We make toys, and we want a vibrating drawing robot: a small machine that stands on three felt pens, shakes itself about and scribbles as it goes. It is for children of eight and up, who build it from a kit with one cross-head screwdriver. Changing how the pens stand must change the drawing, so the child sets each pen by hand and the setting has to stay put while the toy runs. It should also run on a bare table with its nibs covered, and with no pens in it at all. Children should see what makes it move, but not touch it.

It must take the felt pen that we already buy: hexagonal, 7.5 mm across flats and 8.1 mm over its rounded corners, 168 mm long with its cap, with a tail plug 5.4 mm across and 5.3 mm long. The cell must be one sold in any shop and changed without tools.

We mould our own plastics. Our moulds carry at most two side cores, and our bench solders, presses and screws but does not glue or weld.

| Need | Target or limit |
|---|---|
| Volume | 50,000 kits a year |
| Supply | one 1.5 V cell, 0.6 W running |
| Running time per cell | 4 h |
| Mass, ready to draw | at most 150 g |
| Size, as set to draw on A3 | within a 250 mm circle, 200 mm high |
| Setting of each pen | swing 60° each way, lean 45° in or out, height 80 mm |
| Push on any pen leaning up to 20° | 3 N without slipping |
| Safety | EN 71-1 and EN 62115 |
| Factory cost, without cell | at most €4.00 |

The designer's answer:

## How hard it must shake

With pens and cell I expect about 120 g, or 1.18 N. At a friction of 0.3 on paper, 0.35 N makes the feet slip. The shaking force has to be several times that, because the pens and arms give a little.

A small unbalanced weight on a motor does this without gears. An unbalance of 12 g mm at 4,600 rpm (482 rad/s) gives 12 × 10⁻⁶ × 482² = 2.8 N, and 3.3 N at the motor's rated 5,000 rpm. The body then moves in circles of 12 / 120 = 0.1 mm radius.

The other load case is a child's hand: 3 N down on one pen.

## The main choices

| Question | Chosen | Rejected, and why |
|---|---|---|
| Motor shaft | upright, so the force lies in the paper's plane | level: 2.8 N up and down is 2.4 times the weight, so the nibs would leave the paper every turn |
| Cell | AA, 23 g | AAA: 0.4 A for 4 h is 1.6 Ah, and it holds about 1 Ah. C: about 66 g, which makes the toy 163 g |
| Setting a pen | two bolted friction hinges | ball joint: a 6 mm neck on a 10 mm ball takes 37° of the socket's 90°, so the swing stays under 53° |
| Gripping a pen | two bolted straps | moulded spring clip: it creeps, and nothing restores its grip |

## Motor and weight

A bought 130-size motor is rated 0.4 A at 1.5 V, which is the 0.6 W allowed. The unbalance sits about 6.4 mm above the front bush, and the bushes are some 26 mm apart. Together they carry about 4.2 N. At a friction of 0.08 on a 1 mm shaft radius that costs 0.34 mN m, against 0.4 running and 1.8 at stall. The margin is thin, so the speed must be measured.

The weight is a 20 mm PP disc with two 6 × 6 mm steel pins pressed into one side. Cost decides this: plain pins, bought cut to length, need no turned or cast eccentric.

A loose motor would rattle, so it is clamped. Crush ribs hold its nose, flats and rear boss, and a screwed cover crushes three knife edges 0.3 mm against its end.

The tower on the plate has two overlapping seats, 16 mm off centre and central. The first should wander more and the second draw more regular circles. The cell lies on the other side of the centre from the outer seat, so the two partly balance.

A clear dome, 62 mm across and 26 mm high, covers the weight in either seat. The child sees it turn, and fingers stay out.

## Arms that a child can set

Three arms stand 120° apart on ears of the plate, 40 mm from the centre. Each has a fork that swivels on its ear and, 12.5 mm further out, a level tilt bolt.

At 20° of lean, with the plate 78 mm above the paper, the nib stands 43 mm outside the tilt bolt, so 3 N asks 130 mN m there. Two rubbing faces of 4 mm mean radius at a friction of 0.3 hold 200 mN m with 83 N in the bolt, which a screwdriver gives easily. At the swivel the nib's rubbing asks 0.3 × 3 N × 56 mm = 50 mN m; 41 N in that bolt, on faces of about 3.2 mm mean radius, holds about 80.

The push also bends the ear by 3 N × 56 mm = 168 N mm. Across its bolt hole the ear has 6.9 mm of width left, 2.5 mm thick and 3 mm at the friction pad. That section's modulus is about 8.8 mm³, so it sees 168 / 8.8 = 19 MPa. ABS yields at about 40. With the pen let right down, the nib stands 63 mm outside the tilt bolt: 3 N then asks 188 mN m there and 68 at the swivel, and bends the ear to 26 MPa. The edge of the hole sees more, so the ear must be loaded in that setting, and thickened if it yields.

One M3 × 8 bolt, with a nylon locking patch on its thread, serves all nine pivots. Every pivot has 5.2 mm between its recess floors, so the bolt passes its 2.4 mm nut by 0.4 mm. In the supports the thread also cuts into three small ribs in each hole, which stop it from shaking out.

## Gripping a hexagonal barrel

The two straps form a round sleeve 0.25 mm smaller than the barrel's corners, so the pen fits at any turn. The outer bolt can draw each strap in by 0.4 mm, which takes up creep. I estimate that the pen slips at about 9 N with 30 N in that bolt; this is to be tested. The pen passes right through, which gives 118 mm of height setting.

## Running without ink

For a clean table, each capped pen stands nib up with its tail plug in a bristle foot. Twelve swept legs per foot turn shaking into travel. Because the pens lean, only the inner row of six can touch. With the foot square to the lean all six share the load, at 1.18 / 18 = 0.07 N each; with the foot turned, the legs at one end carry it. The feet are TPE of 95 Shore A, since a soft grade would fold. To draw, the child pulls off feet and caps and turns the pens over.

With no pens, three paddles on the outer bolts fold down as legs. With the arms level they reach 7.8 mm below the motor cover.

## Cell, switch and wires

The cell lies under the plate between two moulded clips. A spring of about 12 N pushes it on to the plus contact. A lid would cost another moulding, so there is none.

One loop runs from the plus contact through a slide switch and the motor to the minus contact. Two leads meet in each of two brass rivets, under push-in caps that also cover the metal. All wiring stays on the plate, so no lead crosses a joint. A 100 nF capacitor on the motor cuts interference.

## Pieces, materials and tools

At 50,000 kits a year moulds pay for every plastic piece. The six holder halves are one shape from one mould.

| Piece | Material | Process, and what it asks |
|---|---|---|
| Baseplate | ABS | moulded without side cores; windows in the plate form the clips' barbs |
| Dome | clear ABS | moulded in a polished tool; 5° draft |
| Motor and switch covers | ABS | moulded; lead notches open at the rim |
| Weight | PP | moulded; pockets open downward |
| Arm support | ABS | moulded with two side cores, for the swivel recesses and the holder's slot |
| Holder half, paddle | ABS | moulded, no side cores |
| Bristle foot | TPE | moulded; two side cores part along the rows of legs |
| Terminal cap | HDPE | moulded |
| Battery contact | brass, nickel plated | stamped |
| Battery spring | spring steel, nickel plated | coiled |

Motor, switch, capacitor, pens, rivets, pins, screws, bolts and nuts are bought.

## Building and mending

The factory presses in rivets and contacts, then fits the switch and its cover. The motor goes in from below, followed by its cover and the terminal caps. The weight is pressed on from above, and the dome is screwed down.

The child bolts each support to its ear, pairs two halves round a paddle, bolts them into the support, and adds cell and pens. Slack arms are tightened with the same screwdriver. Moving the motor to the other seat means taking off dome, weight and motor cover.

## Check against the brief

| Target | Verdict |
|---|---|
| 50,000 a year | met: moulded, stamped, coiled or bought throughout |
| 1.5 V, 0.6 W | to be tested: 0.6 W is the motor's rating, and the bushes take most of its rated torque |
| 4 h | to be tested: 1.6 Ah from a cell of about 2 Ah |
| 150 g | met: about 120 g |
| 250 mm circle, 200 mm high | met: about 200 and 176 mm on its feet, and less on its nibs |
| Swing, lean, height | met, one arm at a time: at least 79°, 54° and 118 mm |
| 3 N on a pen | to be tested: up to 188 mN m asked, 200 held with 83 N in the tilt bolt; if it slips, the bolt needs more |
| Draws, and differently as the pens are reset | to be tested on paper |
| Runs capped or without pens | to be tested |
| Our pen, one screwdriver, at most two side cores | met |
| No glue or welding | met: all joins are pressed, soldered, screwed or snapped |
| Cell changed without tools | to be tested: it is pulled out of its clips by hand |
| EN 71-1, EN 62115 | to be tested |
| €4.00 | not costed, so pieces, bought parts and bench time must be priced before release; served by one strap mould, one bolt size, plain steel pins and no battery lid |

The nuts are plain, and with plain bolts too the arms would go slack. The setting has to stay put while the toy runs, so all nine bolts have a nylon locking patch on the thread; they cost more and turn more stiffly than plain ones, and how long the arms hold must be tested.

Weak spots that stay open: the open bay may lose its cell in a hard drop. It must be dropped with aged clips, and needs a lid if the cell comes out. The clips stay bent round the cell and will relax with time. A 14.5 mm cell spreads each clip by 1.15 mm as it goes in, which strains the clip's root by about 2%, near where ABS yields. The clips must be tried over many cell changes, and made thinner or given smaller barbs if they crack or stay spread.

design.py (build123d, millimetres) builds the pieces and their assembly, and ends with product, the parts list, where each made piece names the folder of its shop programs. Its other words: bodies: what moves as one, the first standing still; joins: how the copies of a body hold; joints: a tree, each at 0 in the pose drawn; holds_by: the pair that keeps a setting, or hand, or load; flexible: thin and springy; followers: pushed along until they touch; cables: drawn only; order: each copy with the way it comes from, and how far; show: about six seconds of the product at work; limbs: a latch, tab or flap that bends as part of its piece; yearly: how many are made in a year; spec: the ratings, loads, sizes and flows of such a product; drives: what moves each axis; tools: tool points with their payload. Part 1 of 2:

FILE: design.py
"""Scribblebot: a vibrating drawing robot on three felt-pen legs."""
import functools
import math

from build123d import *


# Moulding
DRAFT = 1
FINE_DRAFT = 0.6  # seats, ribs and bores
SHUT_DRAFT = 4  # notches and windows, where steel shuts on steel
LEAD_IN, ROOT_R = 0.3, 0.5
PRESS = 0.2  # on the diameter, over the crush ribs
RIB_COUNT, RIB_H, RIB_ROOM = 6, 0.4, 0.1  # between its crush ribs a bore stays RIB_ROOM over size
EDGE_R = 0.4

# ISO 7045 M3 x 8 bolts with a nylon locking patch, ISO 4032 M3 nuts, 2.2 x 6.5 thread-forming screws
BOLT_D, BOLT_L, BOLT_HEAD_D, BOLT_HEAD_H = 3, 8, 5.6, 2.4
NUT_AF, NUT_H = 5.5, 2.4
BOLT_HOLE_D, RECESS_AF = 3.2, 5.75
GRIP = 2.6  # from the middle of a pivot to the floor of each recess; the bolt's full thread passes its nut
DRAG_D, DRAG_COUNT = 2.7, 3  # ribs in the support's holes, which the bolt's thread cuts into: it can't shake out
SCREW_D, SCREW_L, SCREW_HEAD_D, SCREW_HEAD_H = 2.2, 6.5, 4.2, 1.8
PILOT_D, SCREW_HOLE_D, SCREW_FLOOR = 1.8, 2.6, 1.3
PILOT_DEPTH = SCREW_L - SCREW_FLOOR + 0.6

# 130-size motor, shaft up, origin in its front face
MOTOR_D, MOTOR_FLATS, MOTOR_L, BELL_L = 20.1, 15.1, 25, 4.8
NOSE_D, NOSE_H, TAIL_D, TAIL_H = 6.15, 1.7, 10, 2.3
SHAFT_D, SHAFT_OUT, SHAFT_L = 2, 10, 38
BLOCK_W, BLOCK_H = 8.5, 1.4
TAG_X, TAG_Y, TAG_Z = 5.2, MOTOR_FLATS / 2 + 1, -22.6
MOTOR_PLAY, BUSH_D = 0.2, SHAFT_D + 0.04
CAN_T, BELL_FLOOR, BELL_WALL, TAIL_FLAT = 0.7, 1.2, 2, 3.55
MAGNET_Z, MAGNET_L, MAGNET_W, MAGNET_BORE_R = -3, 13, 11, 6.7
CORE_Z, CORE_L, CORE_R, WINDING_L, WINDING_R, COMMUTATOR_R = -5, 9, 6.3, 14, 4.8, 2.1
CAPACITOR_D, CAPACITOR_T, CAPACITOR_LEG = 4, 1.8, 0.5

# AA cell, IEC LR6: 13.7 to 14.5 across
CELL_D, CELL_MOST_D, CELL_L, PIP_PLUS_D, PIP_PLUS_H = 14.3, 14.5, 50.3, 5.1, 1.2

# Baseplate, origin in the middle of its top face
PLATE_R, PLATE_T, PLATE_Z = 44.5, 2, 78
ARM_COUNT, ARM_R = 3, 40
EAR_R, EAR_T, EAR_PAD_R = 5, 3, 4.4
NECK_FROM, NECK_W = 30.8, 29
SCALLOP_R, SCALLOP_ANGLE, LOBE_CORNER_R = 7.6, 83, 3
TOWER_H, TOWER_WALL = 13.5, 1.5
SEAT_X = (-16, 0)  # the outer and the central motor seat
MOTOR_X, MOTOR_Z = SEAT_X[0], TOWER_H - TOWER_WALL
CAN_RIB_X, CAN_RIB_L, CAN_RIB_RAMP = 4, 2, 2  # crush ribs on the motor's flats, under the tower's roof
BOSS_D, BOSS_Z = 5, -7
COVER_SCREW_Y = (-12.2, 16.2)
CASE_X, CASE_L, BAY_W, CASE_WALL = 22.6, 60, 15, 1.2
END_WALL, END_Z, SIDE_Z = 1.6, -16.6, -11.5
NOTCH_W, NOTCH_Z = 7, -15
SIDE_BLEND_R = 2.5
# Two tapered clips press every LR6 cell against the plate; it takes 13 to 22 N to pull out
CLIP_L, CLIP_T, CLIP_GAP, CLIP_Z, CLIP_TAPER = 16, 1.6, 1.6, -14.6, 2.5
BARB, BARB_L, BARB_Z, BARB_LAND = 1.4, 5, -11.9, 0.3
GUIDE_T, GUIDE_H, GUIDE_Z = 1.2, 1.4, -13.5  # ribs beside each contact
WINDOW_W, WINDOW_L = 3.2, 7.4
CELL_Z = -PLATE_T - CELL_D / 2
POST_D, POST_Z = 6.8, -7.2
POSTS, POST_TURNS = ((0.5, -20.2), (0, 24.4)), (0, 135)  # red and black
DOME_SCREW_R, DOME_SCREW_ANGLE = 32.6, 70
SOCKET_D, SOCKET_Z, SOCKET_PLAY = 7.3, -5.2, 0.3

# Slide switch and its cover, origin on the switch's centre line
SWITCH_X, SWITCH_Y = 2.2, -37.2
SWITCH_W, SWITCH_L, SWITCH_H, SWITCH_TRAVEL = 4.6, 9, 5, 2
KNOB, KNOB_Z, KNOB_PLAY = 2.6, 2.8, 0.7
SLIDER_W, SLIDER_L, SLIDER_H, SLIDER_Z, SLIDER_PLAY = 3.6, 5, 2.5, -0.45, 0.1
LEDGE_X, LEDGE_YS, LEDGE_T = 1.3, (-3.6, 3.5), 1.1
PIN_PITCH, PIN_L = 2.5, 3
HOOD_W, HOOD_FRONT, HOOD_BACK, HOOD_WALL = 7.6, -5.8, 9.7, 1.2
COLLAR_Z, HOOD_Z = -5, -13.4
HOOD_SCREWS = ((6.8, 11.8), (-6.8, 11.8))
TIE_T, TIE_Y = 1.4, 6.5  # ribs from the collar to those two bosses
WIRE_NOTCH_W, WIRE_NOTCH_H, OUTLET_Y = 2.6, 4.8, 2.1

# Motor cover, origin on the motor's axis
COVER_WALL, COVER_Z, COVER_FLOOR = 1.3, -16.6, 1
COVER_RIM_Z, COVER_PLAY = -PLATE_T - 0.2, 0.4
COVER_BACK = 12  # room for the terminal block
COLUMN_D, BOSS_PLAY = 7.4, 0.25
LEAD_NOTCH_Y, LEAD_NOTCH_W, LEAD_NOTCH_H = 8.7, 4.4, 10
# The screws crush three knife edges on the cover's ring against the end bell, and the motor against the tower's roof
RING_WALL, KNIFE_COUNT, KNIFE_H, KNIFE_CRUSH = 1.3, 3, 0.6, 0.3

# Dome
DOME_R, DOME_H, DOME_WALL, DOME_DRAFT, DOME_CORNER_R = 31, 26, 1.2, 5, 4
FLANGE_R, FLANGE_T = 34.3, 1.4
PIP_D, PIP_Z = 3.8, 2.8
PEG_D, PEG_ROOT_R = BOSS_D, 0.25

# Eccentric weight, origin in its underside: 12 g mm out of balance, 2.8 N at 4600 rpm
WEIGHT_D, WEIGHT_H, WEIGHT_WALL = 20, 7.2, 1.1
HUB_D, CORE_PIN_D = 4.8, 1.5
SLUG_D, SLUG_L, SLUG_R, SLUG_ANGLE = 6, 6, 5.7, 40  # ISO 2338 pins
WEIGHT_Z = MOTOR_Z + SHAFT_OUT + WEIGHT_WALL - WEIGHT_H

# Battery contacts, spring and terminals
STRIP_T, CONTACT_W, CONTACT_H, CONTACT_BEND_R = 0.3, 10, 10.5, 0.3
CONTACT_FOOT, CONTACT_CORNER = 0.8, 0.8
TEETH, TOOTH_L = ((4.5, 0.4), (7.5, 0.25)), 1.6  # place and height of the saw teeth on the blade's edges, which bite into the case's ribs
DIMPLE_D, DIMPLE_H = 2.2, 0.8
FOLD_W, FOLD_L = 6.4, 0.8
LUG_W, LUG_L, LUG_HOLE_D, LUG_HOLE_IN = 3, 4.6, 1.2, 1.3
SPRING_WIRE, SPRING_D, SPRING_COILS, SPRING_FREE = 0.6, 5.6, 4, 10  # it slides the cell through its clips on to the plus contact
SLEEVE_D, SLEEVE_T, SLEEVE_L, SLEEVE_FLANGE_D = 3, 0.3, 4, 4.5  # DIN 7340 A
SLEEVE_BORE_D = SLEEVE_D - 2 * SLEEVE_T
SLEEVE_SUNK = 0.5  # its flange lies in the post, under the cap's head, out of reach of a pin
STOPPER_D, STOPPER_T, STEM_L, STEM_PLAY = 6.6, 2.4, 4.2, 0.1
STEM_RIB_COUNT, STEM_RIB_L = 4, 3
CORE_D, PINCH, PINCH_L, GROOVE_W = 0.5, 0.15, 1.8, 0.7  # a lead's tinned end, and the groove that presses it on the sleeve
LEAD_D = 1.3

# Arm: support (origin on the swivel axis), holder half (origin on the tilt axis) and paddle
ARM_HALF_W, ARM_BOSS_D = 5.3, 9.4
JAW_R, JAW_T = 5.4, 1.3
TILT_X, CHEEK_R, CHEEK_IN, CHEEK_OUT = 12.5, 5.6, 1.5, 3
WEB_X = 6.5
HOLDER_H, SLEEVE_WALL, HOLDER_FACE = 11.6, 1.4, 3.1
PEN_X, PADDLE_X = 14, 26.5
# Each half is a strap that bears on the other's tongue at the tilt bolt, on the pen and, with its heel, on the paddle's head.
# On both sides of the pen it stands clear, so that the outer bolt draws the sleeve shut.
# At 30 N in that bolt the pen slips at about 9 N and the paddle at 0.06 N m; 60 to 80 N hold a barrel of 7.5, and 10 N one of 8.5.
PEN_GRIP = 0.25  # before it is drawn shut, the sleeve is this much under the barrel
TAKE_UP, PAD_D, PAD_H = 0.4, 7, 0.2  # each half can be drawn in this far before its pad stops on the paddle
RELIEF, RELIEF_X = 0.2, 3  # the tongue's inner face falls away from beside the tilt bolt to the sleeve
HEEL_X, HEEL_W, HEEL_L = 4.8, 1.2, 4.4
MOUTH_W, MOUTH_L = 0.65, 2  # the pen's lead-in
PADDLE_W, PADDLE_L, PADDLE_T = 11.6, 17.6, 2
CHEEK_Y = PADDLE_T / 2 + TAKE_UP + PAD_H
GUSSET, GUSSET_T, GUSSET_Z = 1.3, 0.9, 2.4

# Felt pen, origin at the tail end of its barrel. It stands capped, nib up, in its foot, and is turned over to draw.
BARREL_AF, BARREL_L, BARREL_CORNER_R, BARREL_BORE_D = 7.5, 129.5, 1.7, 6.2
BARREL_D = (BARREL_AF - 2 * BARREL_CORNER_R) / math.cos(math.radians(30)) + 2 * BARREL_CORNER_R
COLLAR_D, COLLAR_T, PLUG_D, PLUG_L, SPIGOT_L = 7.4, 0.9, 5.4, 5.3, 5
CONE_D, CONE_TIP_D, CONE_L, NIB_D, NIB_OUT = 6.2, 3.8, 15, 2.6, 5
RESERVOIR_D, PLUG_BORE_D = 5.6, 3.6
CAP_L, CAP_MOUTH_AF, CAP_TOP_AF = 31, 7.8, 8.8

# Bristle foot, origin at the mouth of its socket, nose along x.
FOOT_PLAN = ((-15.6, 3.2), (-14.2, 3.6), (-13.6, 6.5), (15.6, 6.5), (16.8, 5.4), (17.8, 5.4), (19, 6), (24.5, 5.6), (27.8, 1.5))
FOOT_T, FOOT_WALL, FOOT_DECK, FOOT_DRAFT = 6, 2.5, 1.8, 2
HUMP_H, HUMP_X, HUMP_TOP, HUMP_INSET = 1.3, (-12.5, 15), 9.2, 0.6
DISH_PLAN = ((19, -3.8), (23.3, -3.6), (25.8, 0), (23.3, 3.6), (19, 3.8))
DISH_DEPTH, DISH_SLOPE = 1.4, 30
HOLLOWS_X = ((-11, -4.6), (4.6, 15.5))
LEG_COUNT, LEG_PITCH, LEG_FIRST_X, LEG_Y = 6, 4.3, 13.7, 5.3
LEG_L, LEG_SWEEP, LEG_ROOT_D, LEG_TIP_D = 9.2, 2.6, 2, 1.6  # to the centre of its round tip
STUD_X, STUD_D, STUD_L = (23.5, -13.8), 2, 1.5
SOCKET_GRIP = 0.2

# Each arm as it is set: swivel, tilt, the foot's turn on its pen, and the paddle's angle
COLOURS = ("green", "blue", "orange")
SETTINGS = ((3, 19.5, -8, -96), (2, 12.5, -18, -93), (-4, 16.5, 0, -96))
SWIVEL_RIGHT, SWIVEL_LEFT, TILT_DOWN, TILT_UP, PADDLE_LIMIT = -83, (83, 83, 79), (-76, -76, -80), 54, 98
SHOW_SWIVEL, SHOW_TILT, SHOW_AIM = 25, 12, -12

UP = (Align.CENTER, Align.CENTER, Align.MIN)
DOWN = (Align.CENTER, Align.CENTER, Align.MAX)


def lean(height, angle):
    """How far a drafted wall moves in over its height."""
    return height * math.tan(math.radians(angle))


# Sizes that follow from the drafted walls
POCKET_GROW = MOTOR_PLAY / 2 + lean(MOTOR_Z + PLATE_T, FINE_DRAFT)
CONTACT_CENTRE = CELL_Z - NOTCH_Z
CONTACT_GAP = END_WALL - 2 * lean(-PLATE_T - NOTCH_Z, FINE_DRAFT) + 0.04
BAY_HALF = CASE_L / 2 - END_WALL + lean(-PLATE_T - CELL_Z, FINE_DRAFT) - STRIP_T
CELL_PLUS_Y = DIMPLE_H - BAY_HALF
SPRING_FITTED = round(BAY_HALF - CELL_PLUS_Y - CELL_L, 2)


def polar(radius, angle):
    return Vector(radius, 0).rotate(Axis.Z, angle)


def level(z):
    return Plane.XY.offset(z)


def side(y):
    """An upright plane at y; sketches on it have the piece's x and z."""
    return Plane.XZ.offset(-y)


def peg(d, height, angle=FINE_DRAFT, align=UP):
    """A drafted boss or core pin, d across at its root, that stands on z = 0 or hangs from it."""
    root, tip = d / 2, d / 2 - lean(height, angle)
    radii = (root, tip) if align == UP else (tip, root)
    return Solid.make_cone(*radii, height, level(0 if align == UP else -height))


def slab(plane, x0, x1, y0, y1, r=0):
    with BuildSketch(plane) as sketch:
        with Locations(((x0 + x1) / 2, (y0 + y1) / 2)):
            RectangleRounded(x1 - x0, y1 - y0, r) if r else Rectangle(x1 - x0, y1 - y0)
    return sketch.sketch


def outline(plane, points):
    with BuildSketch(plane) as sketch:
        with BuildLine():
            Polyline(*points, close=True)
        make_face()
    return sketch.sketch


def half_section(points):
    """Radius and height of a piece that is round about z."""
    return outline(Plane.XZ, points)


def hexagon(plane, across_flats, corner_r=0):
    with BuildSketch(plane) as sketch:
        RegularPolygon(across_flats / 2, 6, major_radius=False, rotation=30)
        if corner_r:
            fillet(sketch.vertices(), corner_r)
    return sketch.sketch


def pilot_hole(d):
    """A cored hole for a thread-forming screw, rising from z = 0."""
    r = d / 2
    with BuildPart() as hole:
        revolve(half_section([(0, 0), (r + LEAD_IN, 0), (r, LEAD_IN), (r - lean(PILOT_DEPTH, FINE_DRAFT), PILOT_DEPTH), (0, PILOT_DEPTH)]), Axis.Z)
    return hole.part


def crush_ribs(plane, tip_d, count, start=0):
    """Pointed ribs round a bore, their tips on a circle tip_d across."""
    with BuildSketch(plane) as ribs:
        with PolarLocations(tip_d / 2, count, start):
            Polygon((0, 0), (RIB_H, -RIB_H), (RIB_H, RIB_H), align=None)
    return ribs.sketch


def ribbed_bore(d, depth, start=0):
    """A cored hole, rising from z = 0, that grips a part d across with its crush ribs."""
    floor, tip = (d + RIB_ROOM) / 2, (d - PRESS) / 2
    mouth = floor + lean(depth, FINE_DRAFT)
    with BuildPart() as bore:
        add(peg(2 * mouth, depth))
        extrude(crush_ribs(Plane.XY, 2 * tip, RIB_COUNT, start), depth, mode=Mode.SUBTRACT)
        Cone(mouth + LEAD_IN, tip - 0.05, 2 * LEAD_IN, align=UP)
    return bore.part


def motor_plan(z, grow=0, x0=0, x1=0):
    """The motor's flat-sided outline, grown all round and drawn out from x0 to x1."""
    r, half = MOTOR_D / 2 + grow, MOTOR_FLATS / 2 + grow
    flat = math.sqrt(r * r - half * half)
    with BuildSketch(level(z)) as sketch:
        with BuildLine():
            ThreePointArc((x1 + flat, -half), (x1 + r, 0), (x1 + flat, half))
            Line((x1 + flat, half), (x0 - flat, half))
            ThreePointArc((x0 - flat, half), (x0 - r, 0), (x0 - flat, -half))
            Line((x0 - flat, -half), (x1 + flat, -half))
        make_face()
    return sketch.sketch


def motor_pocket_plan():
    """The mouth of the tower, under the plate."""
    return motor_plan(-PLATE_T, POCKET_GROW, *SEAT_X)


def plate_plan():
    """Three lobes; between them an ear with a scallop on each side."""
    pivot = Vector(ARM_R, 0)
    neck = pivot + polar(EAR_R, SCALLOP_ANGLE)
    scallop = pivot + polar(EAR_R + SCALLOP_R, SCALLOP_ANGLE)
    a, b, c = PLATE_R - LOBE_CORNER_R, scallop.length, SCALLOP_R + LOBE_CORNER_R
    angle = math.degrees(math.atan2(scallop.Y, scallop.X) + math.acos((a * a + b * b - c * c) / (2 * a * b)))
    corner, rim = polar(a, angle), polar(PLATE_R, angle)
    turn = scallop + (corner - scallop).normalized() * SCALLOP_R
    pitch = 360 / ARM_COUNT
    half_arcs = [(neck, scallop - Vector(SCALLOP_R, 0), turn), (turn, corner + ((turn + rim) / 2 - corner).normalized() * LOBE_CORNER_R, rim)]
    arcs = half_arcs + [[Vector(p.X, -p.Y) for p in arc] for arc in half_arcs]
    arcs += [(Vector(neck.X, -neck.Y), pivot + Vector(EAR_R, 0), neck), (rim, polar(PLATE_R, pitch / 2), polar(PLATE_R, pitch - angle))]
    with BuildSketch() as sketch:
        with BuildLine():
            for k in range(ARM_COUNT):
                for arc in arcs:
                    ThreePointArc(*(p.rotate(Axis.Z, k * pitch) for p in arc))
        make_face()
    return sketch.sketch


def clip_windows():
    """The openings in the plate through which the mould forms the two barbs that hold the cell."""
    narrow, drift = lean(-BARB_Z, SHUT_DRAFT), lean(-BARB_Z, FINE_DRAFT)
    wall = BAY_W / 2 + drift + 0.05
    with BuildPart() as window:
        top = slab(Plane.XY, wall - WINDOW_W, wall + drift, -WINDOW_L / 2, WINDOW_L / 2)
        tip = slab(level(BARB_Z), wall - WINDOW_W + narrow, wall, narrow - WINDOW_L / 2, WINDOW_L / 2 - narrow)
        loft([top, tip], ruled=True)
    return [Pos(CASE_X, 0) * Rot(0, 0, turn) * window.part for turn in (0, 180)]


def can_rib():
    """A pointed crush rib for the motor's flat at +y. It hangs from z = 0, and its ramp leads the can in."""
    tip, base = (MOTOR_FLATS - PRESS) / 2, 2 * RIB_H
    with BuildPart() as rib:
        for z, y in ((0, tip), (-CAN_RIB_L, tip), (-CAN_RIB_L - CAN_RIB_RAMP, tip + RIB_H)):
            with BuildSketch(level(z)):
                Polygon((0, y), (base, y + base), (-base, y + base), align=None)
        loft(ruled=True)
    return rib.part


def side_wall():
    """A quarter of the battery case's side, from the slit beside the clip to its blend into the end wall."""
    inner, x = CASE_L / 2 - END_WALL, BAY_W / 2
    with BuildPart() as wall:
        extrude(slab(level(-PLATE_T), x, x + CASE_WALL, CLIP_L / 2 + CLIP_GAP, inner + END_WALL / 2), -PLATE_T - SIDE_Z + SIDE_BLEND_R, dir=(0, 0, -1), taper=FINE_DRAFT)
        extrude(slab(Plane.YZ, -CASE_L, inner + LEAD_IN, 2 * END_Z, SIDE_Z, SIDE_BLEND_R + LEAD_IN), BAY_W, mode=Mode.SUBTRACT)
    return wall.part


def cell_clip():
    """A tongue of the side wall that thins toward its end, so that it bends evenly."""
    x, y, drift = BAY_W / 2, CLIP_L / 2, lean(-PLATE_T - CLIP_Z, FINE_DRAFT)
    with BuildPart() as clip:
        root = slab(level(-PLATE_T), x, x + CLIP_T, -y, y)
        end = slab(level(CLIP_Z), x + drift, x + CLIP_T - lean(-PLATE_T - CLIP_Z, CLIP_TAPER), drift - y, y - drift)
        loft([root, end], ruled=True)
    return clip.part


def dome_screw_places():
    return [polar(DOME_SCREW_R, DOME_SCREW_ANGLE + turn) for turn in (0, 180)]


def boss_places():
    """Screw bosses under the plate: two for each motor seat, two for the switch cover."""
    return [(x, y) for x in SEAT_X for y in COVER_SCREW_Y] + [(SWITCH_X + x, SWITCH_Y + y) for x, y in HOOD_SCREWS]


@functools.cache
def make_baseplate():
    under = -PLATE_T
    case_half = BAY_W / 2 + CASE_WALL
    with BuildPart() as plate:
        extrude(plate_plan(), PLATE_T, dir=(0, 0, -1))
        fillet(plate.faces().sort_by(Axis.Z)[-1].edges(), 0.5)
        # Ears: a friction pad on top; underneath, the whole neck is thickened
        with BuildSketch(level(under)):
            with PolarLocations(NECK_FROM, ARM_COUNT):
                Rectangle(PLATE_R, NECK_W, align=(Align.MIN, Align.CENTER))
            add(plate_plan(), mode=Mode.INTERSECT)
        extrude(amount=(EAR_T - PLATE_T) / 2, dir=(0, 0, -1))
        with PolarLocations(ARM_R, ARM_COUNT):
            Cone(EAR_PAD_R, EAR_PAD_R - 2 * LEAD_IN, (EAR_T - PLATE_T) / 2, align=UP)
            Hole(BOLT_HOLE_D / 2)
        # Tower: two overlapping seats for a 130 motor
        extrude(motor_plan(0, POCKET_GROW + TOWER_WALL, *SEAT_X), TOWER_H, taper=FINE_DRAFT)
        fillet(plate.faces().sort_by(Axis.Z)[-1].edges(), 0.5)
        extrude(motor_pocket_plan(), MOTOR_Z - under, taper=FINE_DRAFT, mode=Mode.SUBTRACT)
        with Locations(*[(x, 0, MOTOR_Z) for x in SEAT_X]):
            add(ribbed_bore(NOSE_D, TOWER_WALL), mode=Mode.SUBTRACT)
        with Locations(*[Pos(x + way * CAN_RIB_X, 0, MOTOR_Z) * Rot(0, 0, turn) for x in SEAT_X for way in (1, -1) for turn in (0, 180)]):
            add(can_rib())
        # Battery case for one AA cell: end walls with a notch and two ribs for a contact, side walls, two clips
        for way in (1, -1):
            y0, y1 = sorted((way * CASE_L / 2, way * (CASE_L / 2 - END_WALL)))
            extrude(slab(level(under), CASE_X - case_half, CASE_X + case_half, y0, y1), under - END_Z, dir=(0, 0, -1), taper=FINE_DRAFT)
            extrude(slab(level(END_Z), CASE_X - NOTCH_W / 2, CASE_X + NOTCH_W / 2, y0 - 1, y1 + 1), NOTCH_Z - END_Z, taper=SHUT_DRAFT, mode=Mode.SUBTRACT)
            y0, y1 = sorted((way * (CASE_L / 2 - END_WALL - GUIDE_H), way * (CASE_L / 2 - END_WALL / 2)))
            for x0 in (CASE_X - CONTACT_W / 2 - GUIDE_T, CASE_X + CONTACT_W / 2):
                extrude(slab(level(under), x0, x0 + GUIDE_T, y0, y1), under - GUIDE_Z, dir=(0, 0, -1), taper=FINE_DRAFT)
        fillet(plate.edges().filter_by(Axis.Y, tolerance=5).filter_by_position(Axis.Z, END_Z - 0.01, END_Z + 0.01), 0.8)
        with Locations((CASE_X, 0)), Locations(Location(), Rot(0, 0, 180)):
            add([side_wall(), mirror(side_wall(), Plane.XZ, mode=Mode.PRIVATE), cell_clip()])
        add(clip_windows(), mode=Mode.SUBTRACT)
        root, tip = BAY_W / 2 + 0.4, BAY_W / 2 - BARB
        barb = [(root, BARB_Z + root - tip), (tip, BARB_Z), (tip, BARB_Z - BARB_LAND), (root, CLIP_Z)]
        for way in (1, -1):
            extrude(outline(Plane.XZ, [(CASE_X + way * x, z) for x, z in barb]), BARB_L / 2, both=True)
        # Switch collar and the slot for the knob
        x, y = SWITCH_X, SWITCH_Y
        extrude(slab(level(under), x - HOOD_W / 2, x + HOOD_W / 2, y + HOOD_FRONT, y + HOOD_BACK, 0.8), under - COLLAR_Z, dir=(0, 0, -1), taper=DRAFT)
        for bx, by in HOOD_SCREWS:
            root = math.copysign(HOOD_W / 2 - TIE_T / 2, bx)
            with BuildSketch(level(under)):
                SlotCenterPoint((x + (root + bx) / 2, y + (TIE_Y + by) / 2), (x + bx, y + by), TIE_T)
            extrude(amount=under - COLLAR_Z, dir=(0, 0, -1), taper=DRAFT)
        half_w, half_l = SWITCH_W / 2 + 0.15, SWITCH_L / 2 + 0.15
        for y0, y1 in ((y - half_l, y + half_l), (y + half_l + HOOD_WALL, y + HOOD_BACK - HOOD_WALL)):
            extrude(slab(level(COLLAR_Z), x - half_w, x + half_w, y0, y1), under - COLLAR_Z, taper=DRAFT, mode=Mode.SUBTRACT)
        with Locations((x, y, 0)):
            Box(KNOB + KNOB_PLAY, KNOB + SWITCH_TRAVEL + KNOB_PLAY, PLATE_T, align=DOWN, mode=Mode.SUBTRACT)
        # Screw bosses, terminal posts, and sockets for the dome's pegs
        with Locations(*[(x, y, under) for x, y in boss_places()]):
            add(peg(BOSS_D, under - BOSS_Z, DRAFT, DOWN))
        with Locations(*[(x, y, BOSS_Z) for x, y in boss_places()]):
            add(pilot_hole(PILOT_D), mode=Mode.SUBTRACT)
        with Locations(*[(x, y, under) for x, y in POSTS]):
            add(peg(POST_D, under - POST_Z, DRAFT, DOWN))
        with Locations(*[(x, y, POST_Z) for x, y in POSTS]):
            add(peg(SLEEVE_FLANGE_D + 2 * RIB_ROOM, SLEEVE_SUNK), mode=Mode.SUBTRACT)
            with Locations((0, 0, SLEEVE_SUNK)):
                add(ribbed_bore(SLEEVE_D, SLEEVE_L + LEAD_IN), mode=Mode.SUBTRACT)
        with Locations(*dome_screw_places()):
            with Locations((0, 0, under)):
                add(peg(SOCKET_D, under - SOCKET_Z, DRAFT, DOWN))
            add(peg(PEG_D + SOCKET_PLAY, -SOCKET_Z - SCREW_FLOOR, DRAFT, DOWN), mode=Mode.SUBTRACT)
            Cone(PEG_D / 2, (PEG_D + SOCKET_PLAY) / 2 + LEAD_IN, SOCKET_PLAY / 2 + LEAD_IN, align=DOWN, mode=Mode.SUBTRACT)
            Cylinder(SCREW_HOLE_D / 2, -SOCKET_Z, align=DOWN, mode=Mode.SUBTRACT)
    return plate.part


def dome_section(inset):
    """Half the room that the dome's skin encloses, inset from its outside."""
    r, top = DOME_R - inset, DOME_H - inset
    with BuildSketch(Plane.XZ) as sketch:
        Polygon((0, 0), (r, 0), (r - lean(top, DOME_DRAFT), top), (0, top), align=None)
        fillet(sketch.vertices().group_by(Axis.Y)[-1].sort_by(Axis.X)[-1], DOME_CORNER_R - inset)
    return sketch.sketch


@functools.cache
def make_dome():
    peg_z = SOCKET_Z + SCREW_FLOOR
    with BuildPart() as pip:
        add(peg(PIP_D, PIP_Z - FLANGE_T / 2, 10))
        fillet(pip.edges().sort_by(Axis.Z)[-1], 2 * EDGE_R)
    with BuildPart() as dome:
        # Flange; it swells a little over each screw peg
        with BuildSketch():
            Circle(FLANGE_R)
            with Locations(*dome_screw_places()):
                Circle(DOME_SCREW_R - DOME_R + DOME_WALL)
        extrude(amount=FLANGE_T)
        fillet(dome.faces().sort_by(Axis.Z)[-1].edges(), 0.5)
        revolve(dome_section(0), Axis.Z)
        fillet(dome.faces().filter_by(Axis.Z).filter_by_position(Axis.Z, FLANGE_T - 0.01, FLANGE_T + 0.01)[0].inner_wires().edges(), ROOT_R)
        with Locations(*dome_screw_places()):
            add(peg(PEG_D, -peg_z, DRAFT, DOWN))
            with Locations((0, 0, FLANGE_T / 2)):
                add(pip.part)
        fillet(dome.faces().filter_by(Axis.Z).filter_by_position(Axis.Z, -0.01, 0.01)[0].inner_wires().edges(), PEG_ROOT_R)
        revolve(dome_section(DOME_WALL), Axis.Z, mode=Mode.SUBTRACT)
        with Locations(*[p + Vector(0, 0, peg_z) for p in dome_screw_places()]):
            add(pilot_hole(PILOT_D), mode=Mode.SUBTRACT)
    return dome.part


def cover_plan(z, grow):
    """Round at the motor's outer end."""
    r, front, back = MOTOR_D / 2 + grow, MOTOR_FLATS / 2 + grow, COVER_BACK + grow - COVER_PLAY
    flat = math.sqrt(r * r - front * front)
    with BuildSketch(level(z)) as sketch:
        with BuildLine():
            RadiusArc((-r, 0), (-flat, -front), -r)
            Polyline((-flat, -front), (r, -front), (r, back), (0, back))
            RadiusArc((0, back), (-r, back - r), -r)
            Line((-r, back - r), (-r, 0))
        make_face()
        fillet(sketch.vertices().filter_by(lambda v: v.X > r - 0.01), grow + COVER_PLAY)
    return sketch.sketch


def cover_notch():
    """The way out for the motor's leads, in the square end."""
    x, half = MOTOR_D / 2 - 1.5, LEAD_NOTCH_W / 2
    with BuildPart() as notch:
        extrude(slab(level(COVER_RIM_Z), x, x + 5, LEAD_NOTCH_Y - half, LEAD_NOTCH_Y + half), LEAD_NOTCH_H, dir=(0, 0, -1), taper=SHUT_DRAFT)
    return notch.part


def boss_socket(rim):
    """The room in a cover's column for a boss of the plate, and the screw's hole under it."""
    r = (BOSS_D + BOSS_PLAY) / 2
    seat, mouth = r - lean(-PLATE_T - BOSS_Z, DRAFT), r - lean(-PLATE_T - rim, DRAFT)
    hole, head = SCREW_HOLE_D / 2, BOSS_Z - SCREW_FLOOR
    with BuildPart() as socket:
        revolve(half_section([(0, rim), (mouth + LEAD_IN, rim), (mouth, rim - LEAD_IN), (seat, BOSS_Z), (hole, BOSS_Z), (hole, head), (0, head)]), Axis.Z)
    return socket.part


@functools.cache
def make_motor_cover():
    rim, floor, bell = COVER_RIM_Z, COVER_Z + COVER_FLOOR, MOTOR_Z - MOTOR_L
    with BuildPart() as cover:
        extrude(cover_plan(rim, COVER_PLAY + COVER_WALL), rim - COVER_Z, dir=(0, 0, -1), taper=FINE_DRAFT)
        # Two screw columns, which sit over the plate's bosses
        with BuildSketch(level(rim)) as columns:
            SlotCenterToCenter(COVER_SCREW_Y[1] - COVER_SCREW_Y[0], COLUMN_D, rotation=90)
        extrude(Pos(0, sum(COVER_SCREW_Y) / 2) * columns.sketch, rim - COVER_Z, dir=(0, 0, -1), taper=FINE_DRAFT)
        fillet(cover.faces().sort_by(Axis.Z)[0].edges(), EDGE_R)
        extrude(cover_plan(rim, COVER_PLAY), rim - floor, dir=(0, 0, -1), taper=FINE_DRAFT, mode=Mode.SUBTRACT)
        fillet(cover.edges().filter_by_position(Axis.Z, floor - 0.01, floor + 0.01), ROOT_R)
        with Locations(*[(0, y) for y in COVER_SCREW_Y]):
            add(boss_socket(rim), mode=Mode.SUBTRACT)
            with Locations((0, 0, COVER_Z)):
                add(peg(SCREW_HEAD_D + 0.8, BOSS_Z - SCREW_FLOOR - COVER_Z), mode=Mode.SUBTRACT)
        # Ring that grips the end bell's boss with its ribs and a key on the boss's flat, and the knife edges
        ring, top = TAIL_D / 2 + LEAD_IN + RING_WALL, bell + KNIFE_CRUSH - KNIFE_H
        with Locations((0, 0, floor)):
            add(peg(2 * ring, top - floor))
        with Locations(Pos(0, 0, top) * Rot(180, 0, 0)):
            add(ribbed_bore(TAIL_D, top - floor, 30), mode=Mode.SUBTRACT)
        flat, back = TAIL_FLAT - PRESS / 2, ring - RING_WALL / 2
        key = [(-flat, floor), (-flat, top - 2 * LEAD_IN), (-flat - 2 * LEAD_IN, top), (-back, top), (-back, floor)]
        extrude(outline(Plane.YZ, key), RING_WALL / 2, both=True)
        edge = outline(Plane.YZ.offset(ring - RING_WALL + 0.15), [(-KNIFE_H * 0.6, top), (KNIFE_H * 0.6, top), (0, top + KNIFE_H)])
        for k in range(KNIFE_COUNT):
            extrude(Rot(0, 0, 90 + k * 360 / KNIFE_COUNT) * edge, RING_WALL - LEAD_IN)
        with Locations((0, 0, floor)):
            Cylinder(SHAFT_D / 2 + 0.6, COVER_FLOOR, align=DOWN, mode=Mode.SUBTRACT)
        add(cover_notch(), mode=Mode.SUBTRACT)
    return cover.part


def hood_notches(reach=0.5):
    """A slot in the switch cover's outer end, and a notch for a lead in each side."""
    half, inside = WIRE_NOTCH_W / 2, HOOD_WALL + 0.8
    near, far = HOOD_W / 2 - inside, HOOD_W / 2 + reach
    spans = [(-half, half, HOOD_FRONT - reach, HOOD_FRONT + inside), (near, far, -half, half), (-far, -near, OUTLET_Y - half, OUTLET_Y + half)]
    with BuildPart() as notches:
        for span in spans:
            extrude(slab(level(COLLAR_Z), *span), WIRE_NOTCH_H, dir=(0, 0, -1), taper=SHUT_DRAFT)
    return notches.part


@functools.cache
def make_switch_cover():
    half, floor, seat = HOOD_W / 2 - 0.1, HOOD_Z + HOOD_WALL, -PLATE_T - SWITCH_H
    with BuildPart() as hood:
        extrude(slab(level(COLLAR_Z), -half, half, HOOD_FRONT + 0.1, HOOD_BACK - 0.1, 0.8), COLLAR_Z - HOOD_Z, dir=(0, 0, -1), taper=DRAFT)
        fillet(hood.faces().sort_by(Axis.Z)[0].edges(), 0.5)
        # Screw ears
        x, y = HOOD_SCREWS[0]
        with BuildSketch(level(COLLAR_Z)):
            with Locations((x, y)):
                Circle(COLUMN_D / 2)
            Polygon((half - 1, y - 8), (x + 1, y - 3), (x - 2, y + 2.5), (half - 1.8, y), (half - 1.8, HOOD_BACK - 0.5), align=None)
            mirror(about=Plane.YZ)
        extrude(amount=BOSS_Z - SCREW_FLOOR - COLLAR_Z, taper=DRAFT)
        with Locations(*HOOD_SCREWS):
            add(boss_socket(COLLAR_Z), mode=Mode.SUBTRACT)
        inner = half - HOOD_WALL
        extrude(slab(level(COLLAR_Z), -inner, inner, HOOD_FRONT + HOOD_WALL - 0.1, HOOD_BACK - HOOD_WALL, 0.4), COLLAR_Z - floor, dir=(0, 0, -1), taper=DRAFT, mode=Mode.SUBTRACT)
        fillet(hood.edges().filter_by_position(Axis.Z, floor - 0.01, floor + 0.01), 0.25)
        # Ledges that hold the switch against the plate
        reach = inner + HOOD_WALL / 3
        for x0, x1 in ((-reach, -LEDGE_X), (LEDGE_X, reach)):
            for y0 in LEDGE_YS:
                extrude(slab(level(floor), x0, x1, y0, y0 + LEDGE_T), seat - floor, taper=FINE_DRAFT)
        add(hood_notches(), mode=Mode.SUBTRACT)
    return hood.part


def slug_places():
    return [polar(SLUG_R, 180 + way * SLUG_ANGLE) for way in (1, -1)]


@functools.cache
def make_weight():
    r, depth = WEIGHT_D / 2, WEIGHT_H - WEIGHT_WALL
    with BuildPart() as weight:
        add(peg(WEIGHT_D, WEIGHT_H))
        fillet(weight.edges().filter_by(GeomType.CIRCLE).sort_by(Axis.Z)[-1], 0.6)
        # The light side is cored out; the heavy side takes two steel slugs
        with BuildSketch() as hollow:
            Circle(r - WEIGHT_WALL - 0.2)
            Circle(HUB_D / 2, mode=Mode.SUBTRACT)
            with Locations(*slug_places()):
                Circle(SLUG_D / 2 + WEIGHT_WALL, mode=Mode.SUBTRACT)
            with Locations((-r - 2.2, 0)):
                Rectangle(WEIGHT_D, WEIGHT_D, mode=Mode.SUBTRACT)
        extrude(hollow.sketch, depth, taper=DRAFT, mode=Mode.SUBTRACT)
        with Locations(*slug_places()):
            add(ribbed_bore(SLUG_D, SLUG_L), mode=Mode.SUBTRACT)
        with Locations((2.2 - r, 0)):
            add(peg(CORE_PIN_D, depth - 1), mode=Mode.SUBTRACT)
        add(ribbed_bore(SHAFT_D, depth), mode=Mode.SUBTRACT)
    return weight.part


def nut_recess(plane):
    """The room for a bolt's head or an M3 nut, opening along the plane's normal, and the hole under it."""
    with BuildPart() as recess:
        extrude(hexagon(plane.offset(GRIP), RECESS_AF), ARM_HALF_W - GRIP, taper=-FINE_DRAFT)
        with Locations(plane):
            Cylinder(BOLT_HOLE_D / 2, GRIP, align=UP)
    return recess.part


def arm_boss(height, angle):
    """The boss round a cross bolt, standing on z = 0."""
    with BuildPart() as boss:
        add(peg(ARM_BOSS_D, height, angle))
        fillet(boss.edges().sort_by(Axis.Z)[-1], EDGE_R)
    return boss.part


@functools.cache
def make_support():
    slot, jaw, boss = EAR_T / 2, EAR_T / 2 + JAW_T, ARM_BOSS_D / 2
    with BuildPart() as support:
        # One side: the cheek, the two jaws, and the bosses for the tilt bolt and the swivel bolt
        with BuildSketch(Plane.XZ):
            with BuildLine():
                Polyline((TILT_X, CHEEK_R), (0, ARM_HALF_W - 0.5), (0, 0.5 - ARM_HALF_W), (TILT_X, -CHEEK_R))
                ThreePointArc((TILT_X, -CHEEK_R), (TILT_X + CHEEK_R, 0), (TILT_X, CHEEK_R))
            make_face()
        extrude(amount=CHEEK_OUT, taper=DRAFT)
        extrude(slab(Plane.XZ, -JAW_R, TILT_X, -jaw, jaw), ARM_HALF_W, taper=FINE_DRAFT)
        with Locations(Plane.XZ), Locations((TILT_X, 0)):
            add(arm_boss(ARM_HALF_W, DRAFT))
        with BuildSketch(level(-jaw)):
            Rectangle(3 * JAW_R, 3 * JAW_R, align=(Align.MAX, Align.CENTER))
            Circle(JAW_R, mode=Mode.SUBTRACT)
        extrude(amount=2 * jaw, mode=Mode.SUBTRACT)
        Cylinder(boss, 2 * ARM_HALF_W)
        split(bisect_by=Plane.XZ)
        # Slot for the plate's ear; it runs on between the jaws as a groove in the cheek
        mouth = slot + lean(ARM_HALF_W + 1, FINE_DRAFT)
        with BuildSketch(Plane.YZ.offset(-2 * JAW_R)):
            Polygon((0, -slot), (0, slot), (-ARM_HALF_W - 1, mouth), (-ARM_HALF_W - 1, -mouth), align=None)
        room = extrude(amount=2 * JAW_R + TILT_X, mode=Mode.PRIVATE)
        web = [(EAR_R + 0.25, 0), (EAR_R + 0.4, -CHEEK_OUT), (TILT_X - boss - 0.1, -CHEEK_OUT), (TILT_X - boss, -ARM_HALF_W - 1), (-2 * JAW_R, -ARM_HALF_W - 1), (-2 * JAW_R, 0)]
        add(room & extrude(outline(Plane.XY, web), jaw, both=True, mode=Mode.PRIVATE), mode=Mode.SUBTRACT)
        mirror(about=Plane.XZ)
        # Slot for the holder's tongues, and the four recesses
        extrude(slab(Plane.XY, WEB_X, 2 * TILT_X, -CHEEK_IN, CHEEK_IN), HOLDER_H, both=True, mode=Mode.SUBTRACT)
        for way in (1, -1):
            extrude(slab(level(way * jaw), boss, TILT_X, -CHEEK_IN, CHEEK_IN), CHEEK_R, dir=(0, 0, way), mode=Mode.SUBTRACT)
            for plane in (Plane((0, 0, 0), (0, 1, 0), (0, 0, way)), Plane((TILT_X, 0, 0), (1, 0, 0), (0, way, 0))):
                add(nut_recess(plane), mode=Mode.SUBTRACT)
                extrude(crush_ribs(plane.offset(GRIP), DRAG_D, DRAG_COUNT), CHEEK_IN + RIB_ROOM - GRIP)
    return support.part


def holder_hollow(reach):
    """The plan of the room on a holder half's inner side: the tongue's relief, the pen's seat and the paddle's slot."""
    bore, slot, centre = BARREL_D / 2, CHEEK_Y, -PEN_GRIP / 2
    start = Vector(PEN_X - math.sqrt(bore * bore - (RELIEF - centre) ** 2), RELIEF)
    end = Vector(PEN_X + math.sqrt(bore * bore - (slot - centre) ** 2), slot)
    with BuildSketch() as sketch:
        with BuildLine():
            Polyline(end, (PADDLE_X + reach, slot), (PADDLE_X + reach, -reach), (-reach, -reach), (-reach, 0), (RELIEF_X, 0), start)
            ThreePointArc(start, (PEN_X, centre + bore), end)
        make_face()
    return sketch.sketch


def sleeve_mouths(reach):
    """The lead-in for the pen at each end of the sleeve."""
    bore, z, flare = BARREL_D / 2, HOLDER_H / 2, MOUTH_W / MOUTH_L
    with BuildPart() as mouth:
        start = z - MOUTH_L - 1
        revolve(half_section([(0, start), (bore - flare, start), (bore + MOUTH_W, z), (bore + MOUTH_W, z + reach), (0, z + reach)]), Axis.Z)
    return [Pos(PEN_X, -PEN_GRIP / 2) * Rot(turn, 0, 0) * mouth.part for turn in (0, 180)]


@functools.cache
def make_holder_half():
    sleeve, face = BARREL_D / 2 + SLEEVE_WALL, HOLDER_FACE
    with BuildPart() as half:
        # Plan: tongue, sleeve and the cheek beside the paddle
        with BuildSketch() as plan:
            with Locations((PEN_X, 0)):
                Circle(sleeve)
            with Locations((-HOLDER_H, 0)):
                Rectangle(PEN_X + HOLDER_H, CHEEK_IN, align=Align.MIN)
            with Locations((PEN_X, 0)):
                Rectangle(PADDLE_X - PEN_X + HOLDER_H, face, align=Align.MIN)
            fillet(plan.vertices().filter_by(lambda v: abs(v.Y - face) < 0.01 and PEN_X < v.X < PADDLE_X), 1.5)
        extrude(amount=HOLDER_H, both=True)
        for z in (GUSSET_Z, -GUSSET_Z):
            for y, way in ((face, 1), (CHEEK_IN, -1)):
                x = PEN_X + way * math.sqrt(sleeve**2 - y * y)
                top = PEN_X + way * (math.sqrt(sleeve**2 - (y + GUSSET) ** 2) - 0.1)
                rib = [(x + way * (GUSSET + 0.3), y - 0.1), (top, y + GUSSET), (top + way * 0.4, y - 0.1)]
                extrude(outline(level(z), rib), GUSSET_T / 2, both=True)
        extrude(holder_hollow(2 * HOLDER_H), 2 * HOLDER_H, both=True, mode=Mode.SUBTRACT)
        add(sleeve_mouths(HOLDER_H), mode=Mode.SUBTRACT)
        # Side outline, drafted from the split
        with BuildSketch(Plane.XZ):
            with Locations((PADDLE_X / 2, 0)):
                SlotCenterToCenter(PADDLE_X, HOLDER_H)
        extrude(amount=-HOLDER_H, taper=DRAFT, mode=Mode.INTERSECT)
        # Lead-in round the tongue's end, for the support's cheeks
        chamfer(half.edges().filter_by_position(Axis.Y, CHEEK_IN - 0.01, CHEEK_IN + 0.01).filter_by(lambda edge: edge.center().X < PEN_X / 2 and edge.length > HOLDER_H / 2), LEAD_IN)
        # Boss with the nut's recess, the stop pad, the heel, and the two bolt holes
        outward = Plane((PADDLE_X, 0, 0), (1, 0, 0), (0, 1, 0))
        with Locations(outward.offset(face)):
            add(arm_boss(ARM_HALF_W - face, 3))
        with Locations(outward.offset(CHEEK_Y)):
            Cylinder(PAD_D / 2, PAD_H, align=DOWN)
        with BuildSketch(outward.offset(CHEEK_Y)), Locations((HEEL_X, 0)):
            SlotOverall(HEEL_L, HEEL_W, rotation=90)
        extrude(amount=PADDLE_T / 2 - CHEEK_Y)
        add(nut_recess(outward), mode=Mode.SUBTRACT)
        with Locations(Plane.XZ):
            Cylinder(BOLT_HOLE_D / 2, HOLDER_H, mode=Mode.SUBTRACT)
    return half.part


@functools.cache
def make_paddle():
    """A fold-down leg, on which the toy runs when its pens are out. It is no cam: the bolt through it clamps the pen."""
    with BuildPart() as paddle:
        with BuildSketch():
            with Locations((PADDLE_L / 2, 0)):
                SlotCenterToCenter(PADDLE_L, PADDLE_W)
        extrude(amount=PADDLE_T / 2, both=True)
        fillet(paddle.edges().filter_by(Axis.Z, reverse=True), 0.3)
        Hole(BOLT_HOLE_D / 2)
    return paddle.part


def leg_tips():
    return [(LEG_FIRST_X - k * LEG_PITCH - LEG_SWEEP, y, -FOOT_T - LEG_L) for k in range(LEG_COUNT) for y in (LEG_Y, -LEG_Y)]


def bristle():
    """One leg: upright at its root, curving back toward its round tip."""
    with BuildPart() as leg:
        for k in range(5):
            f = k / 4
            with BuildSketch(level(-LEG_L * f)), Locations((-LEG_SWEEP * f * f, 0)):
                Circle((LEG_ROOT_D + (LEG_TIP_D - LEG_ROOT_D) * f) / 2)
        loft()
        with Locations((-LEG_SWEEP, 0, -LEG_L)):
            Sphere(LEG_TIP_D / 2, arc_size2=0, align=None)
    return leg.part


@functools.cache
def make_foot():
    half = max(y for _, y in FOOT_PLAN)
    with BuildPart() as foot:
        plan = [*FOOT_PLAN, *[(x, -y) for x, y in reversed(FOOT_PLAN)]]
        extrude(outline(level(-FOOT_T), plan[::-1]), FOOT_T - HUMP_H, dir=(0, 0, 1), taper=FOOT_DRAFT)
        fillet(foot.edges().filter_by(Axis.Z, tolerance=10), 2 * EDGE_R)
        fillet(foot.faces().sort_by(Axis.Z)[-1].edges(), EDGE_R)
        # Hump round the socket, and the dish in the head
        base, top = half - HUMP_INSET, HUMP_TOP / 2
        loft([slab(level(-HUMP_H), *HUMP_X, -base, base), slab(level(0), -top, top, -top, top)], ruled=True)
        extrude(outline(level(-HUMP_H), DISH_PLAN), DISH_DEPTH, dir=(0, 0, -1), taper=DISH_SLOPE, mode=Mode.SUBTRACT)
        # Socket for the pen's tail plug, and the hollows on each side of it
        bore, collar = (PLUG_D - SOCKET_GRIP) / 2, COLLAR_D / 2 + 0.1
        revolve(half_section([(0, 0), (collar, 0), (collar, -COLLAR_T), (bore + LEAD_IN, -COLLAR_T), (bore, -COLLAR_T - LEAD_IN), (bore, -FOOT_T), (0, -FOOT_T)]), Axis.Z, mode=Mode.SUBTRACT)
        for x0, x1 in HOLLOWS_X:
            extrude(slab(level(-FOOT_T), x0, x1, FOOT_WALL - half, half - FOOT_WALL, 1), FOOT_T - HUMP_H - FOOT_DECK, taper=FOOT_DRAFT, mode=Mode.SUBTRACT)
        with Locations(*[(x, 0, -FOOT_T) for x in STUD_X]):
            add(peg(STUD_D, STUD_L, 8, DOWN))
        fillet(foot.edges().group_by(Axis.Z)[0], 1.5 * EDGE_R)
        with Locations(*[(x + LEG_SWEEP, y, -FOOT_T) for x, y, _ in leg_tips()]):
            add(bristle())
    return foot.part


@functools.cache
def make_contact():
    """It lies in the plane z = 0 with its dimple up; its lug is folded round the end wall's notch at y = 0."""
    t, r, back, edge = STRIP_T, CONTACT_BEND_R, -CONTACT_GAP, CONTACT_W / 2
    with BuildPart() as contact:
        with BuildSketch(Plane.YZ) as fold:
            Polygon((-t, t), (-t, back - t), (FOLD_L, back - t), (FOLD_L, back), (0, back), (0, 0), (CONTACT_FOOT, 0), (CONTACT_FOOT, t), align=None)
            fillet(fold.vertices().filter_by(lambda v: abs(v.X) < 0.01), r)
            fillet(fold.vertices().filter_by(lambda v: abs(v.X + t) < 0.01 and (v.Y > t / 2 or v.Y < back)), r + t)
        extrude(amount=FOLD_W / 2, both=True)
        extrude(slab(level(back - t), -LUG_W / 2, LUG_W / 2, FOLD_L, LUG_L), t)
        with BuildSketch() as blade:
            with Locations((0, CONTACT_FOOT)):
                Rectangle(CONTACT_W, CONTACT_H - CONTACT_FOOT, align=(Align.CENTER, Align.MIN))
            chamfer(blade.vertices(), CONTACT_CORNER)
            for y, tooth in TEETH:
                Polygon((-edge - tooth, y), (edge + tooth, y), (edge, y + TOOTH_L), (-edge, y + TOOTH_L), align=None)
        extrude(amount=t)
        with Locations((0, CONTACT_CENTRE, 0)):
            with Locations((0, 0, t)):
                Cone(DIMPLE_D / 2 + DIMPLE_H, DIMPLE_D / 2, DIMPLE_H, align=UP)
            Cone(DIMPLE_D / 2 + DIMPLE_H, DIMPLE_D / 2, DIMPLE_H, align=UP, mode=Mode.SUBTRACT)
        with Locations((0, LUG_L - LUG_HOLE_IN, back)):
            Cylinder(LUG_HOLE_D / 2, t, align=DOWN, mode=Mode.SUBTRACT)
    return contact.part

@functools.cache
def make_battery_spring():
    with BuildPart() as spring:
        Cylinder(SPRING_D / 2, SPRING_FITTED, align=UP)
        Cylinder(SPRING_D / 2 - SPRING_WIRE, SPRING_FITTED, align=UP, mode=Mode.SUBTRACT)
    return spring.part


def lead_channels():
    """The two channels in the face of a terminal cap's head."""
    with BuildPart() as channels:
        for x0 in (SLEEVE_BORE_D / 2, -SLEEVE_BORE_D / 2 - STOPPER_D / 2):
            extrude(slab(Plane.XY, x0, x0 + STOPPER_D / 2, -LEAD_D / 2, LEAD_D / 2), LEAD_D, dir=(0, 0, -1), taper=SHUT_DRAFT)
    return channels.part


@functools.cache
def make_terminal_cap():
    """A plug for two leads. Each is nipped in a channel of the head, and its tinned end in a groove of the stem that wedges it on the sleeve.
    The head stops on the post and covers the sleeve."""
    stem, rib, bore = (SLEEVE_BORE_D - STEM_PLAY) / 2, (SLEEVE_BORE_D + PRESS) / 2, SLEEVE_BORE_D / 2
    tight, free = bore - CORE_D + PINCH, bore - CORE_D - STEM_PLAY / 2
    with BuildPart() as cap:
        add(peg(STOPPER_D, STOPPER_T, DRAFT, DOWN))
        fillet(cap.edges().filter_by(GeomType.CIRCLE).sort_by(Axis.Z)[0], 0.6)
        Cylinder(stem, STEM_L, align=UP)
        with BuildSketch():
            with PolarLocations(rib, STEM_RIB_COUNT, 45):
                Polygon((0, 0), (-RIB_H, RIB_H), (-RIB_H, -RIB_H), align=None)
        extrude(amount=STEM_L)
        revolve(half_section([(rib + 0.1, STEM_RIB_L - LEAD_IN), (stem - LEAD_IN, STEM_L), (rib + 0.1, STEM_L)]), Axis.Z, mode=Mode.SUBTRACT)
        for way in (1, -1):
            groove = [(tight, -LEAD_D), (tight, PINCH_L), (free, PINCH_L + 1), (free, STEM_L), (2 * bore, STEM_L), (2 * bore, -LEAD_D)]
            extrude(outline(Plane.XZ, [(way * x, z) for x, z in groove]), GROOVE_W / 2, both=True, mode=Mode.SUBTRACT)
        add(lead_channels(), mode=Mode.SUBTRACT)
    return cap.part


# Bought parts


@functools.cache
def make_terminal_sleeve():
    bore, r, flange = SLEEVE_BORE_D / 2, SLEEVE_D / 2, SLEEVE_FLANGE_D / 2
    with BuildPart() as sleeve:
        revolve(half_section([(bore + 0.2, -SLEEVE_T), (flange, -SLEEVE_T), (flange, 0), (r, 0), (r, SLEEVE_L), (bore, SLEEVE_L), (bore, -0.1)]), Axis.Z)
    return sleeve.part


@functools.cache
def make_motor_can():
    """Steel can with its two magnets and the front bush."""
    with BuildPart() as can:
        extrude(motor_plan(0), MOTOR_L - BELL_L, dir=(0, 0, -1))
        Cylinder(NOSE_D / 2, NOSE_H, align=UP)
        extrude(motor_plan(-CAN_T, -CAN_T), MOTOR_L, dir=(0, 0, -1), mode=Mode.SUBTRACT)
        with BuildSketch(level(MAGNET_Z)):
            Circle((MOTOR_D - CAN_T) / 2)
            Rectangle(MOTOR_D, MAGNET_W, mode=Mode.INTERSECT)
            Circle(MAGNET_BORE_R, mode=Mode.SUBTRACT)
        extrude(amount=-MAGNET_L)
        Hole(BUSH_D / 2)
    return can.part


@functools.cache
def make_motor_end_bell():
    """Nylon end with the rear bush and the two solder tags."""
    with BuildPart() as bell:
        extrude(motor_plan(-MOTOR_L), BELL_L)
        extrude(motor_plan(BELL_FLOOR - MOTOR_L, -BELL_WALL), BELL_L, mode=Mode.SUBTRACT)
        with BuildSketch(level(-MOTOR_L)):
            Circle(TAIL_D / 2)
            with Locations((0, -TAIL_FLAT)):
                Rectangle(TAIL_D, TAIL_D, align=(Align.CENTER, Align.MAX), mode=Mode.SUBTRACT)
        extrude(amount=-TAIL_H)
        extrude(slab(level(-MOTOR_L), -BLOCK_W / 2, BLOCK_W / 2, MOTOR_FLATS / 2, MOTOR_FLATS / 2 + BLOCK_H), BELL_L)
        with Locations((0, TAG_Y, TAG_Z)):
            Box(2 * TAG_X + 1.6, 0.3, 2)
        Hole(BUSH_D / 2, MOTOR_L + TAIL_H)
    return bell.part


@functools.cache
def make_motor_rotor():
    """Shaft, three-pole armature and commutator."""
    with BuildPart() as rotor:
        with Locations((0, 0, SHAFT_OUT)):
            Cylinder(SHAFT_D / 2, SHAFT_L, align=DOWN)
        with BuildSketch(level(CORE_Z)):
            Circle(CORE_R)
            with PolarLocations(CORE_R, 3):
                Rectangle(2 * (CORE_R - WINDING_R), 1.6, mode=Mode.SUBTRACT)
        extrude(amount=-CORE_L)
        with Locations((0, 0, CORE_Z - CORE_L / 2)):
            Cylinder(WINDING_R, WINDING_L)
        with Locations((0, 0, -CAN_T - 0.1)):
            Cylinder(COMMUTATOR_R, MOTOR_L - CAN_T - BELL_FLOOR - 0.2, align=DOWN)
    return rotor.part


@functools.cache
def make_capacitor():
    """Ceramic disc whose legs are soldered to the motor's tags, in the motor's coordinates."""
    z, y, leg = TAG_Z + 5.6, TAG_Y + 0.4, CAPACITOR_LEG / 2
    with BuildPart() as capacitor:
        with Locations(side(y)), Locations((0, z)):
            Cylinder(CAPACITOR_D / 2, CAPACITOR_T)
        fillet(capacitor.edges().filter_by(GeomType.CIRCLE), 0.6)
        for way in (1, -1):
            x0, x1 = sorted((way * 1.2, way * (TAG_X - 0.3)))
            extrude(slab(side(y), x0, x1, z - leg, z + leg), leg, both=True)
            x0, x1 = sorted((way * (TAG_X - 0.8), way * (TAG_X - 0.3)))
            extrude(slab(side(y), x0, x1, TAG_Z - 0.5, z), leg, both=True)
    return capacitor.part


@functools.cache
def make_switch_body():
    with BuildPart() as body:
        Box(SWITCH_W, SWITCH_L, SWITCH_H, align=DOWN)
        with Locations((0, 0, SLIDER_Z + SLIDER_PLAY / 2)):
            Box(SLIDER_W + SLIDER_PLAY, SLIDER_L + SWITCH_TRAVEL, SLIDER_H + SLIDER_PLAY, align=DOWN, mode=Mode.SUBTRACT)
        Box(KNOB + SLIDER_PLAY, KNOB + SWITCH_TRAVEL + 2 * SLIDER_PLAY, -SLIDER_Z, align=DOWN, mode=Mode.SUBTRACT)
        with Locations((0, 0, -SWITCH_H)), GridLocations(0, PIN_PITCH, 1, 3):
            Box(1, 0.4, PIN_L, align=DOWN)
    return body.part


@functools.cache
def make_switch_knob():
    with BuildPart() as knob:
        with Locations((0, 0, SLIDER_Z)):
            Box(SLIDER_W, SLIDER_L, SLIDER_H, align=DOWN)
            Box(KNOB, KNOB, PLATE_T + KNOB_Z - SLIDER_Z, align=UP)
        fillet(knob.faces().sort_by(Axis.Z)[-1].edges(), 0.3)
    return knob.part


@functools.cache
def make_cell():
    r, pip, shoulder = CELL_D / 2, PIP_PLUS_D / 2, CELL_L - PIP_PLUS_H
    with BuildPart() as cell:
        revolve(half_section([(0, 0), (r - 0.4, 0), (r, 0.5), (r, shoulder - 0.5), (r - 0.4, shoulder), (pip, shoulder), (pip, CELL_L), (0, CELL_L)]), Axis.Z)
    return cell.part


def pan_head(d, height):
    """A pan head with a cross recess, standing on z = 0."""
    with BuildPart() as head:
        Cylinder(d / 2, height, align=UP)
        fillet(head.edges().filter_by(GeomType.CIRCLE).sort_by(Axis.Z)[-1], height * 0.55)
        blade = [(-d * 0.27, height), (-d * 0.08, height * 0.35), (d * 0.08, height * 0.35), (d * 0.27, height)]
        for plane in (Plane.XZ, Plane.YZ):
            extrude(outline(plane, blade), d * 0.06, both=True, mode=Mode.SUBTRACT)
    return head.part


@functools.cache
def make_bolt():
    r = BOLT_D / 2
    with BuildPart() as bolt:
        add(pan_head(BOLT_HEAD_D, BOLT_HEAD_H))
        revolve(half_section([(0, 0), (r, 0), (r, 0.35 - BOLT_L), (r - 0.35, -BOLT_L), (0, -BOLT_L)]), Axis.Z)
    return bolt.part


@functools.cache
def make_nut():
    with BuildPart() as nut:
        extrude(hexagon(Plane.XY, NUT_AF), NUT_H)
        r, flat = BOLT_D / 2, NUT_AF / 2
        revolve(half_section([(r, 0), (flat, 0), (flat + 0.6, 0.45), (flat + 0.6, NUT_H - 0.45), (flat, NUT_H), (r, NUT_H)]), Axis.Z, mode=Mode.INTERSECT)
    return nut.part


@functools.cache
def make_screw():
    r = SCREW_D / 2
    with BuildPart() as screw:
        add(pan_head(SCREW_HEAD_D, SCREW_HEAD_H))
        revolve(half_section([(0, 0), (r, 0), (r, 1.76 - SCREW_L), (0.2, -SCREW_L), (0, -SCREW_L)]), Axis.Z)
    return screw.part


@functools.cache
def make_slug():
    with BuildPart() as slug:
        Cylinder(SLUG_D / 2, SLUG_L, align=UP)
        chamfer(slug.edges().filter_by(GeomType.CIRCLE), 0.6)
    return slug.part


@functools.cache
def make_pen_barrel():
    with BuildPart() as barrel:
        extrude(hexagon(Plane.XY, BARREL_AF, BARREL_CORNER_R), BARREL_L)
        Hole(BARREL_BORE_D / 2)
    return barrel.part


@functools.cache
def make_tail_plug():
    bore, collar, plug, end = BARREL_BORE_D / 2, COLLAR_D / 2, PLUG_D / 2, -COLLAR_T - PLUG_L
    with BuildPart() as tail:
        revolve(half_section([(0, end), (plug - LEAD_IN, end), (plug, end + LEAD_IN), (plug, -COLLAR_T), (collar, -COLLAR_T), (collar, 0), (bore, 0), (bore, SPIGOT_L), (PLUG_BORE_D / 2, SPIGOT_L), (PLUG_BORE_D / 2, end + 1), (0, end + 1)]), Axis.Z)
    return tail.part


@functools.cache
def make_nib_holder():
    bore, collar, nib, tip = BARREL_BORE_D / 2, COLLAR_D / 2, NIB_D / 2, COLLAR_T + CONE_L
    with BuildPart() as holder:
        cone = [(nib, -SPIGOT_L), (bore, -SPIGOT_L), (bore, 0), (collar, 0), (collar, COLLAR_T), (CONE_D / 2, COLLAR_T), (CONE_D / 2, COLLAR_T + 3), (CONE_TIP_D / 2, tip), (nib, tip)]
        revolve(half_section([(r, BARREL_L + z) for r, z in cone]), Axis.Z)
    return holder.part


@functools.cache
def make_nib():
    """The fibre nib and the ink reservoir that feeds it."""
    nib, wick, neck = NIB_D / 2, RESERVOIR_D / 2, BARREL_L - SPIGOT_L
    tip = BARREL_L + COLLAR_T + CONE_L + NIB_OUT
    with BuildPart() as fibre:
        revolve(half_section([(0, SPIGOT_L), (wick, SPIGOT_L), (wick, neck), (nib, neck), (nib, tip - 3), (0.5, tip), (0, tip)]), Axis.Z)
    return fibre.part
